**Background**
Laboratories and instrument builders join pumps, gauges and chambers with ultra-high-vacuum pipework. Two ports rarely line up exactly, and the line grows when it warms. They need a short flexible connector with a DN16 CF flange at each end.

**Goals**
- Take up ±1 mm along the axis for 10,000 full strokes.
- Accept a 15° bend when fitted. The bend and the full stroke are not needed together.
- Fit ports whose bolt holes sit at any angle to each other, without twisting the flexible part.
- Leave a clear bore of at least 13 mm.
- Leak no more than 1e-9 Pa m³/s of helium.
- Works cost under 60 euros, at 1,000 units a year.

**Constraints**
- Length 76 ±0.5 mm between sealing faces, to replace rigid pieces.
- Ports and flanges follow ISO 3669, DN16 CF: no more than 34 mm across, 7.5 mm thick, six M4 clearance holes on a 27 mm circle. The copper gasket is 21.25 mm outside, 16.2 mm inside and 2 mm thick, in a 21.4 mm recess. The knife edge is 18.3 mm in diameter and 0.65 mm below the face, with a 20° outer flank.
- Screws are tightened to 1.9 N m.
- Behind each flange, 12 mm of length must stay clear outside a 19 mm diameter, for nuts and a spanner.
- Inside pressure from vacuum to 3 bar above atmosphere. The pipework carries the thrust.
- Bakes at 350 °C.
- Mass no more than 110 g, as it may hang from a light gauge port.
- Helium must be able to reach the gasket of a closed joint for leak checking.

The maker is a vacuum-hardware firm with sawing, CNC turning and milling, sheet and tube forming, TIG and laser welding, cleaning and leak testing. Its suppliers offer castings, forgings, bar, tube, heat treatment, plating, ceramics and elastomer parts.

**Design reasoning**

**What the line asks of it**

The bake and the leak rate settle the sealing first. An elastomer seal will not survive 350 °C, so every barrier is metal: a bellows to flex, copper gaskets at the ports and welds everywhere else. I use low-carbon stainless steel throughout, because it can be welded without filler and left unplated.

Three loads matter. Six M4 screws at 1.9 N m, with a torque factor of 0.2, pull 6 × 1.9 / (0.2 × 0.004) = about 14 kN. The bellows sees 3 bar, and it has to flex ±1 mm. The screws load the flanges far more heavily than the gas does.

**Folds that can move 1 mm**

Edge-welded discs would give a very soft bellows, but 15 folds take 30 discs and a weld at nearly every edge. For ±1 mm that is stroke I don't need, and the cost target rules it out. One hydroformed ply has no ring welds between its folds.

I could run folds from flange to flange, but a nut on the 27 mm bolt circle reaches in to about 9.7 mm from the axis, and the crests stand at 10.75 mm. The nuts would foul them. So each end gets a stiff plain cuff, and the folds take the middle 30 mm: 14 crests at 2 mm pitch, with half a fold more at each end, which makes 15 folds' worth of movement.

The bellows is 15 mm inside and 21.5 mm outside, in 0.15 mm 316L. The outside is 1.43 times the inside, which annealed tube can be formed to. At 1 mm of travel each fold moves 0.067 mm and each flank half of that. Treating a flank as a strip 3.1 mm high, held at both ends, the stress is 3 × 195,000 × 0.15 × 0.033 / 3.1² = about 300 MPa. Eight folds would raise it to about 570 MPa, and a 0.3 mm ply would double it. At 3 bar the same strip carries 0.3 × 3.1² / (2 × 0.15²) = 64 MPa. Flexing therefore governs, and thin is right.

A 15° bend moves the mean diameter 9.1 × 0.262 = 2.4 mm on each side, or 0.16 mm a fold. That is beyond elastic, so the bellows keeps some set. I accept this for a fitting angle. The gap is 0.85 mm between neighbouring flanks and 0.42 mm between each end flank and its cuff, so nothing touches.

**Holding a 0.15 mm wall to a cuff**

The thin wall needs a close-fitting support where it is welded. The cuff flares at 45° from 17.98 mm to a straight 19.7 mm rim. The bellows' neck slips over the rim, and its skirt is rolled down 0.4 mm behind it. This closes the gap for the laser and hooks the bellows on against its own pull. With a mean circumference of 57 mm and 30 flanks, 1 mm of stretch takes 195,000 × 57 × 0.15³ / (30 × 3.1³) = about 42 N. The neck encloses 43 mm² more than the folds' mean diameter, so 3 bar adds 13 N. The weld sits at the skirt's edge, away from the folds.

It has to be made from outside, because the flare hides the edge from the bore. The price is a short lap under the neck that is open to vacuum and must be cleaned well. I open the cuff's mouth to 18.5 mm so that the end fold pumps out freely.

**Matching holes that don't line up**

With holes every 60°, two fixed flanges can miss each other by up to 30°, and the bellows would take that as twist. One end must turn. Making both ends turn would add another ring and insert for no further freedom, so the cost target keeps it to one.

The turning end is split. A small insert carries the knife edge and is welded to the cuff. A loose bolt ring surrounds it, with a 21.4 mm pocket that centres both the gasket and the 21.3 mm insert. A 2.5 mm lip behind the insert takes the screw load. The lip's bore is 18.2 mm, close to the cuff, to keep as much seat as possible: the ring of contact from 18.2 to 21.1 mm is 89.5 mm², so 14 kN gives 156 MPa. Cold 304L yields at about 170 MPa. Shear through the lip is 14,000 / (π × 21.4 × 2.5) = 83 MPa.

The ring cannot come off, since neither the flare nor the insert passes its bore. Unbolted, it slides back 13.8 mm until it meets the foot of the flare, just short of the bellows' weld. That leaves the knife edge bare, so the unit must be capped whenever it is put down.

**Welds that leave the knife edges true**

Each cuff's plain end seats in an 18 mm counterbore, 3.3 mm behind the sealing face. The throat in front is 17 mm and the cuff's bore is 16 mm, so a 0.5 mm ledge of the cuff shows from the front. The laser reaches the joint there and seals it on the vacuum side, with no crevice behind the weld open to the pump.

Heat is the risk at the insert. A 53 mm seam at 10 J/mm puts in 0.5 kJ, and half of that would warm a 3.7 g piece by about 140 K. It is welded in a copper chill.

**Making a thousand**

Forging or casting dies would not pay at this number, and porous castings are no use for knife edges. The fixed flange, ring and insert are turned from 304L bar. On the fixed flange the face, recess, knife edge and throat are cut in one chucking, so that they stay concentric. The bolt holes and leak groove follow on the mill. The groove is 1 mm deep, lies midway between two holes and breaks into the recess wall, so helium reaches the gasket's rim. It ends clear of the knife.

The cuffs are turned from 304L tube, flare included, and one cuff serves both ends. The bellows starts as thin welded tube. No finished parts are bought in, and the gaskets and screws belong to the line.

**Order of assembly**

The pieces are cleaned. The two cuffs go into the bellows' necks in a jig that holds them in line and at their distance; the necks and skirts are rolled down and welded. The ring goes on to one cuff next, because it cannot be fitted later. The insert is then seated on that cuff and welded from inside. The fixed flange goes on the other cuff, with length and parallelism set in a jig, and is welded the same way. A helium test, cleaning and capping finish the unit.

I considered stop rods to guard the bellows. Three 4 mm rods across the 61 mm between the flanges weigh 18 g, and with a dozen nuts and six lugs they would take the unit past 110 g, so the pipework stays the only limit to movement.

**Check against the brief**

- Travel ±1 mm: met for clearance; I rate it at ±1.5 mm.
- 10,000 strokes: to be tested. The fold stress is above the yield of annealed 316L, and a full stroke swings it through about 600 MPa, so the life needs proof, first on a bellows fatigue curve and then by cycling.
- 15° bend: met as a fitting angle, with some set. I rate it at 21°, not for cycling and not together with the stroke.
- Any hole angle: met; the ring turns without end.
- Clear bore: met, 15 mm at the bellows' roots.
- Helium leak rate: to be tested on every unit.
- Length: 76 mm nominal; the ±0.5 mm rests on the jig and is to be measured.
- CF interface: met, 33.8 mm across and 7.5 mm thick, with 4.4 mm holes and the standard knife and recess.
- Screw torque: to be tested. The sum doesn't show that the lip's seat bears it even cold: with greased screws, at a torque factor of 0.15, 19 kN would give 212 MPa, above yield. Only 0.6 mm of metal stands between each hole and the recess, and 0.4 mm at the hole's chamfer, so both flanges can yield there and dish slightly. The standard's diameters leave little room to thicken it, so flange, ring and insert need a stronger steel, and the dishing must be worked out before release.
- Room for nuts: met, 14 mm behind each flange.
- 3 bar: met, with 64 MPa against a yield of about 170 MPa, and squirm only from 0.34 × π × 42 / 30 = 1.5 MPa, or 15 bar; I rate it at 4 bar, where the wall sees 85 MPa.
- 350 °C bake: not met as drawn. The seat fails by the sum: 304L yields at about 100 MPa there, against 156 MPa, so the insert can bed into the softened lip. The stronger steel must be chosen for its yield at 350 °C. The screws must be retightened afterwards.
- Mass: met, about 90 g (flange 32, ring 28, insert 4, cuffs 17, bellows 8).
- Leak checking: met, with a groove in each flange.
- Works cost: not costed; it must be totalled against the 60 euros before release. The formed bellows, the single turning end, the shared cuff and bar turning without dies all serve it.

design.py (build123d, millimetres) builds the pieces and their assembly, and ends with product, the parts list, where each made piece names the folder of its shop programs. Its other words: bodies: what moves as one, the first standing still; joins: how the copies of a body hold; joints: a tree, each at 0 in the pose drawn; holds_by: the pair that keeps a setting, or hand, or load; stops: copies that meet at the end of a range; springs: their two ends; order: each copy with the way it comes from, and how far; show: about six seconds of the product at work; stands: false if it is held, hung or bolted down; mounted: what a wall, door or bench holds; set: formed after fitting; flexes: a piece that bends as the hinge; part_of: the larger machine; yearly: how many are made in a year; spec: the ratings, loads, sizes and flows of such a product; turn: leaves its place by turning; tolerances: datums, sizes and fits that matter, by piece.

FILE: design.py
"""Flexible vacuum connector, DN16 CF: a formed bellows on two cuffs, between a fixed and a rotatable flange."""
from math import radians, tan

from build123d import *


LENGTH = 76  # face to face
TRAVEL = 1.5  # each way along the axis
BEND = 21  # degrees, for fitting: it leaves some set, and is not used together with TRAVEL

# Sealing face: DN16 CF (CF16) to ISO 3669. Depths count from the front face.
FLANGE_D = 33.8
FLANGE_T = 7.5
RIM_CHAMFER = 0.5
BOLT_CIRCLE = 27
BOLT_COUNT = 6
BOLT_START = 180 / BOLT_COUNT  # the leak groove lies midway between two holes
BOLT_HOLE = 4.4  # clears M4
HOLE_CHAMFER = 0.2
RECESS_D = 21.4  # centres the CF16 copper gasket
KNIFE_D = 18.3
KNIFE_DEPTH = 0.65
FLANK_ANGLE = 20  # outer flank, from the face; Ra 0.8 with the lay running round it
STEEP_ANGLE = 20  # inner flank, from the axis
FLOOR_DEPTH = 1.2
ROOT_R = 0.1  # where the fixed flange's flank meets the recess wall, clear of the gasket's rim
THROAT_D = 17
SEAT_D = 18  # counterbore for the cuff
SEAT_DEPTH = 3.3
LEAK_GROOVE_D = 5 / 16 * IN
LEAK_GROOVE_DEPTH = 1
LEAK_GROOVE_FROM = RECESS_D / 2 + 0.5  # its round end stays clear of the knife edge
EDGE_BREAK = 0.1

# Rotatable flange: six M4 screws draw the ring's lip on to the insert's back with 14 kN, 156 MPa
POCKET_DEPTH = 5  # the insert's socket for the cuff lies between SEAT_DEPTH and here
LIP_BORE = SEAT_D + 2 * EDGE_BREAK
INSERT_D = RECESS_D - 0.1  # least play; the ring still turns after the insert is welded

# Bellows
BELLOWS_D = 21.5
BELLOWS_BORE = 15
PLY = 0.15
PITCH = 2
CRESTS = 14
FOLDS = CRESTS + 1  # half a fold more at each end rises to the neck
BELLOWS_L = FOLDS * PITCH  # between the cuffs
NECK_D = 20
NECK_L = 0.8  # straight: it centres the bellows on the cuff's rim
SKIRT_L = 0.4  # rolled down behind the rim and welded at its edge, which bears a fifth of the folds' stress range

# Cuff
CUFF_D = SEAT_D - 0.02  # least play in its seat
CUFF_BORE = 16
CUFF_L = (LENGTH - BELLOWS_L) / 2 - SEAT_DEPTH
CUFF_CHAMFER = 0.15  # clears the seat's corner
FLARE_ANGLE = 45  # the flare is turned instead of formed on thin tube
FLARE_BLEND = 1
RIM_D = NECK_D - 2 * PLY
RIM_R = 0.4  # the neck is rolled over it
NOSE_R = 0.2  # leads the neck on
MOUTH_D = 18.5  # inside the flare; it leaves the end fold open to the pump
MOUTH_L = (MOUTH_D - CUFF_BORE) / 2 / tan(radians(FLARE_ANGLE))
RIM_Z = CUFF_L - NECK_L - RIM_R * tan(radians(FLARE_ANGLE / 2))
FLARE_Z = RIM_Z - (RIM_D - CUFF_D) / 2 / tan(radians(FLARE_ANGLE))

# Unbolted, the ring slides back until its lip meets the foot of the flare, short of the weld
RING_SLIDE = SEAT_DEPTH + FLARE_Z - (FLANGE_T - EDGE_BREAK)

AXIS_Z = FLANGE_D / 2
RING_TURN = 60
FLANGE_TURN = 15


def flank_depth(d):
    """Depth of the knife edge's outer flank at a diameter."""
    return KNIFE_DEPTH + (d - KNIFE_D) / 2 * tan(radians(FLANK_ANGLE))


def knife_and_bore(back):
    """Half section (r, z) from the knife's tip through the throat and the cuff's seat to the back face."""
    foot = KNIFE_D / 2 - (FLOOR_DEPTH - KNIFE_DEPTH) * tan(radians(STEEP_ANGLE))
    return [(KNIFE_D / 2, KNIFE_DEPTH), (foot, FLOOR_DEPTH), (THROAT_D / 2, FLOOR_DEPTH),
            (THROAT_D / 2, SEAT_DEPTH), (SEAT_D / 2, SEAT_DEPTH),
            (SEAT_D / 2, back - EDGE_BREAK), (SEAT_D / 2 + EDGE_BREAK, back)]


def bolted_disc(inside, root_radius=0):
    """A CF disc, front face on z = 0; its inside (r, z) runs from the foot of the recess wall to the back face."""
    with BuildPart() as disc:
        with BuildSketch(Plane.XZ) as section:
            Polygon((FLANGE_D / 2, FLANGE_T), (FLANGE_D / 2, 0), (RECESS_D / 2, 0), *inside, align=None)
            if root_radius:
                fillet(section.vertices().sort_by_distance(inside[0])[0], root_radius)
        revolve(axis=Axis.Z)
        chamfer(disc.edges().filter_by(GeomType.CIRCLE).group_by(SortBy.RADIUS)[-1], RIM_CHAMFER)
        with Locations(-Plane.XY, Plane.XY.offset(FLANGE_T)), PolarLocations(BOLT_CIRCLE / 2, BOLT_COUNT, BOLT_START):
            CounterSinkHole(BOLT_HOLE / 2, BOLT_HOLE / 2 + HOLE_CHAMFER, counter_sink_angle=90)
        # The leak groove leads helium to the gasket's rim
        with BuildSketch(Plane.YZ.offset(LEAK_GROOVE_FROM)), Locations((0, LEAK_GROOVE_DEPTH - LEAK_GROOVE_D / 2)):
            Circle(LEAK_GROOVE_D / 2)
        extrude(amount=FLANGE_D / 2, mode=Mode.SUBTRACT)
        with Locations((LEAK_GROOVE_FROM, 0, LEAK_GROOVE_DEPTH - LEAK_GROOVE_D / 2)):
            Sphere(LEAK_GROOVE_D / 2, rotation=(0, 90, 0), mode=Mode.SUBTRACT)
    return disc.part


def make_fixed_flange():
    return bolted_disc([(RECESS_D / 2, flank_depth(RECESS_D)), *knife_and_bore(FLANGE_T)], ROOT_R)


def make_bolt_ring():
    """Its pocket centres insert and gasket; its lip draws the insert on to the gasket."""
    return bolted_disc([(RECESS_D / 2, POCKET_DEPTH), (LIP_BORE / 2, POCKET_DEPTH),
                        (LIP_BORE / 2, FLANGE_T - EDGE_BREAK), (LIP_BORE / 2 + EDGE_BREAK, FLANGE_T)])


def make_insert():
    """Knife edge of the rotatable flange; z = 0 is the bolt ring's front face."""
    with BuildPart() as insert:
        with BuildSketch(Plane.XZ):
            Polygon((INSERT_D / 2, POCKET_DEPTH), (INSERT_D / 2, flank_depth(INSERT_D)),
                    *knife_and_bore(POCKET_DEPTH), align=None)
        revolve(axis=Axis.Z)
        chamfer(insert.faces().sort_by(Axis.Z)[-1].outer_wire().edges(), EDGE_BREAK)
    return insert.part


def make_cuff():
    """Plain end on z = 0; the flare ends in a straight rim that carries the bellows' neck."""
    bore, tube, rim = CUFF_BORE / 2, CUFF_D / 2, RIM_D / 2
    with BuildPart() as cuff:
        with BuildSketch(Plane.XZ) as section:
            Polygon((bore, 0), (tube - CUFF_CHAMFER, 0), (tube, CUFF_CHAMFER), (tube, FLARE_Z), (rim, RIM_Z),
                    (rim, CUFF_L), (MOUTH_D / 2, CUFF_L), (bore, CUFF_L - MOUTH_L), align=None)
            for corner, radius in [((tube, FLARE_Z), FLARE_BLEND), ((rim, RIM_Z), RIM_R), ((rim, CUFF_L), NOSE_R)]:
                fillet(section.vertices().sort_by_distance(corner)[0], radius)
        revolve(axis=Axis.Z)
    return cuff.part


def make_bellows():
    """One hydroformed ply: U-shaped folds from z = 0 to BELLOWS_L, and beyond each end a neck with its skirt."""
    bend, knuckle = PITCH / 4, RIM_R + PLY / 2
    root, crest, neck = (BELLOWS_BORE + PLY) / 2, (BELLOWS_D - PLY) / 2, (NECK_D - PLY) / 2
    inward, outward = (root + bend, -180), (crest - bend, 180)  # where a flank ends, and how the wall turns there
    with BuildPart() as bellows:
        with BuildSketch(Plane.XZ):
            with BuildLine():
                wall = JernArc((neck, 0), (0, 1), bend, 90)
                for r, turn in [inward, outward] * CRESTS + [inward, (neck - bend, 90)]:
                    wall = Line(wall @ 1, (r, (wall @ 1).Y))
                    wall = JernArc(wall @ 1, wall % 1, bend, turn)
                for z, way in [(0, -1), (BELLOWS_L, 1)]:
                    wall = Line((neck, z), (neck, z + way * NECK_L))
                    wall = JernArc(wall @ 1, wall % 1, knuckle, way * FLARE_ANGLE)
                    Line(wall @ 1, wall @ 1 + wall % 1 * SKIRT_L)
            trace(line_width=PLY)
        revolve(axis=Axis.Z)
    return bellows.part


if __name__ == "__main__":
    far = Location((0, LENGTH / 2, AXIS_Z), (90, 0, 0))
    near = Location((0, -LENGTH / 2, AXIS_Z), (-90, 0, 0))
    cuff = make_cuff()
    assembly = Compound(children=[
        far * Rot(Z=FLANGE_TURN) * make_fixed_flange(),  # Fixed flange-1
        far * Pos(Z=SEAT_DEPTH) * cuff,  # Cuff-1
        far * Pos(Z=SEAT_DEPTH + CUFF_L) * make_bellows(),  # Bellows-1
        near * Pos(Z=SEAT_DEPTH) * cuff,  # Cuff-2
        near * make_insert(),  # Insert-1
        near * Rot(Z=-RING_TURN) * make_bolt_ring(),  # Bolt ring-1
    ])

WELDMENT = ["Fixed flange-1", "Cuff-1", "Bellows-1", "Cuff-2", "Insert-1"]
FACE_DATUMS = [[-BOLT_CIRCLE / 2, 0, 0], [-RECESS_D / 2, 0, KNIFE_DEPTH / 2]]
LIP_SEAT = [(LIP_BORE + INSERT_D) / 4, 0, POCKET_DEPTH]
KNIFE_FLOOR = [THROAT_D / 2 + 0.2, 0, FLOOR_DEPTH]  # turned in one chucking with the tip, whose depth it gauges
HOLE_POSITION = {"at": [0, BOLT_CIRCLE / 2, FLANGE_T / 2], "position": 0.2}
RECESS_FIT = {"at": FACE_DATUMS[1], "size": "H9"}
SEAT_FIT = {"at": [SEAT_D / 2, 0, (SEAT_DEPTH + POCKET_DEPTH) / 2], "size": "H8"}
CUFF_SKIN = [CUFF_D / 2, 0, FLARE_Z / 2]

product = {
    "name": "CF flanged stainless bellows, DN16",
    "yearly": 1000,
    "pieces": {
        "Fixed flange": {"folder": "fixed_flange", "material": "stainless steel 304L", "finish": "stainless"},
        "Bolt ring": {"folder": "bolt_ring", "material": "stainless steel 304L", "finish": "stainless"},
        "Insert": {"folder": "insert", "material": "stainless steel 304L", "finish": "stainless"},
        "Cuff": {"folder": "cuff", "material": "stainless steel 304L", "finish": "stainless"},
        "Bellows": {"folder": "bellows", "material": "stainless steel 316L", "finish": "stainless",
                    "set": True},  # its necks and skirts are rolled down once the cuffs are in
    },
    # The bellows is welded to both ends and flexes between them; it is listed with the fixed one
    "bodies": {"fixed end": ["Fixed flange-1", "Cuff-1", "Bellows-1"], "free end": ["Cuff-2", "Insert-1"],
               "ring": ["Bolt ring-1"]},
    # Four laser ring welds under argon, without filler. The skirts are welded outside, as the flare hides them from
    # the bore; their short lap is open to the pump. The cuffs' plain ends are welded from inside, 0.5 deep with
    # 10 J/mm and a copper chill round the work, so that the knife edges stay true.
    "joins": [["Bellows-1", "Cuff-1", "weld"], ["Bellows-1", "Cuff-2", "weld"],
              ["Cuff-1", "Fixed flange-1", "weld"], ["Cuff-2", "Insert-1", "weld"]],
    "joints": [
        {"name": "flex", "type": "turn-slide", "on": "fixed end", "moves": "free end", "at": [0, 0, AXIS_Z],
         "axis": [0, -1, 0], "about": [0, 0, 1], "range": {"slide": [-TRAVEL, TRAVEL], "turn": [-BEND, BEND]},
         "flexes": "Bellows-1", "holds_by": "load"},  # it has no stop: the pipework moves it and limits its travel
        # Loose, and free to turn without end, until the port's screws clamp it
        {"name": "ring", "type": "turn-slide", "on": "free end", "moves": "ring", "at": [0, -LENGTH / 2, AXIS_Z],
         "axis": [0, 1, 0], "range": {"slide": [0, RING_SLIDE], "turn": [-180, 180]}},
    ],
    "stops": [{"joint": "ring.slide", "at": 0, "between": ["Bolt ring-1", "Insert-1"]},
              {"joint": "ring.slide", "at": RING_SLIDE, "between": ["Bolt ring-1", "Cuff-2"]}],
    "springs": [{"copy": "Bellows-1", "from": ["fixed end", [0, BELLOWS_L / 2, AXIS_Z]],
                 "to": ["free end", [0, -BELLOWS_L / 2, AXIS_Z]]}],
    # A jig holds the cuffs in line and at their distance for rolling and welding
    "order": [
        {"put": ["Cuff-1"]},
        {"put": ["Bellows-1"], "from": [0, -1, 0], "travel": 15},
        {"put": ["Cuff-2"], "from": [0, -1, 0], "travel": 15},
        {"put": ["Bolt ring-1"], "from": [0, -1, 0], "travel": 15},
        {"put": ["Insert-1"], "from": [0, -1, 0], "travel": 15},
        {"put": ["Fixed flange-1"], "from": [0, 1, 0], "travel": 15},
    ],
    "show": [
        {"move": {"ring.slide": 10}, "seconds": 0.6},
        {"move": {"ring.slide": 0}, "seconds": 0.6},
        {"move": {"ring.turn": 180}, "seconds": 1},
        {"move": {"flex.slide": -TRAVEL}, "seconds": 0.5},
        {"move": {"flex.slide": TRAVEL}, "seconds": 0.7},
        {"move": {"flex.slide": 0}, "seconds": 0.4},
        {"move": {"flex.turn": BEND}, "seconds": 0.7},
        {"move": {"flex.turn": -BEND}, "seconds": 1.2},
        {"move": {"flex.turn": 0}, "seconds": 0.7},
    ],
    "stands": False,
    "mounted": ["Fixed flange-1"],  # the ring is bolted to a second port, which moves with it
    "part_of": "ultra-high-vacuum line",
    "tolerances": {
        "Fixed flange": {"general": "ISO 2768-fH", "datums": FACE_DATUMS,
                         "features": [RECESS_FIT, SEAT_FIT, {"at": KNIFE_FLOOR, "place": 0.05}, HOLE_POSITION]},
        "Bolt ring": {"general": "ISO 2768-fH", "datums": FACE_DATUMS,
                      "features": [RECESS_FIT, {"at": [LIP_BORE / 2, 0, (POCKET_DEPTH + FLANGE_T) / 2], "size": "H9"},
                                   {"at": LIP_SEAT, "place": 0.025}, HOLE_POSITION]},
        "Insert": {"general": "ISO 2768-fH", "datums": [LIP_SEAT],
                   "features": [{"at": [INSERT_D / 2, 0, SEAT_DEPTH], "size": "h8"}, SEAT_FIT,
                                {"at": KNIFE_FLOOR, "place": 0.025}]},
        "Cuff": {"general": "ISO 2768-fH", "datums": [[THROAT_D / 2, 0, 0], CUFF_SKIN],
                 "features": [{"at": CUFF_SKIN, "size": "h8"},
                              {"at": [RIM_D / 2, 0, CUFF_L - NECK_L / 2], "size": "h9"}]},
    },
    "spec": {
        "mates": [["Fixed flange-1", "CF16 flange", [0, LENGTH / 2, AXIS_Z], [0, 1, 0]],
                  ["Bolt ring-1", "CF16 flange", [0, -LENGTH / 2, AXIS_Z], [0, -1, 0]]],
        "vacuum": WELDMENT, "wetted": WELDMENT,
        "flows": [{"of": "nitrogen", "bar": 4, "bore": BELLOWS_BORE,
                   "in": [0, FLOOR_DEPTH - LENGTH / 2, AXIS_Z], "out": [0, LENGTH / 2 - FLOOR_DEPTH, AXIS_Z]}],
        "loads": [{"in": "Bellows-1", "bar": 4}],
        "mbar": 1e-12, "bar": 4, "bake_c": 400, "range_c": [-196, 400], "celsius": [-196, 400], "grams": 90,
        "size": [FLANGE_D, LENGTH, FLANGE_D],
    },
}
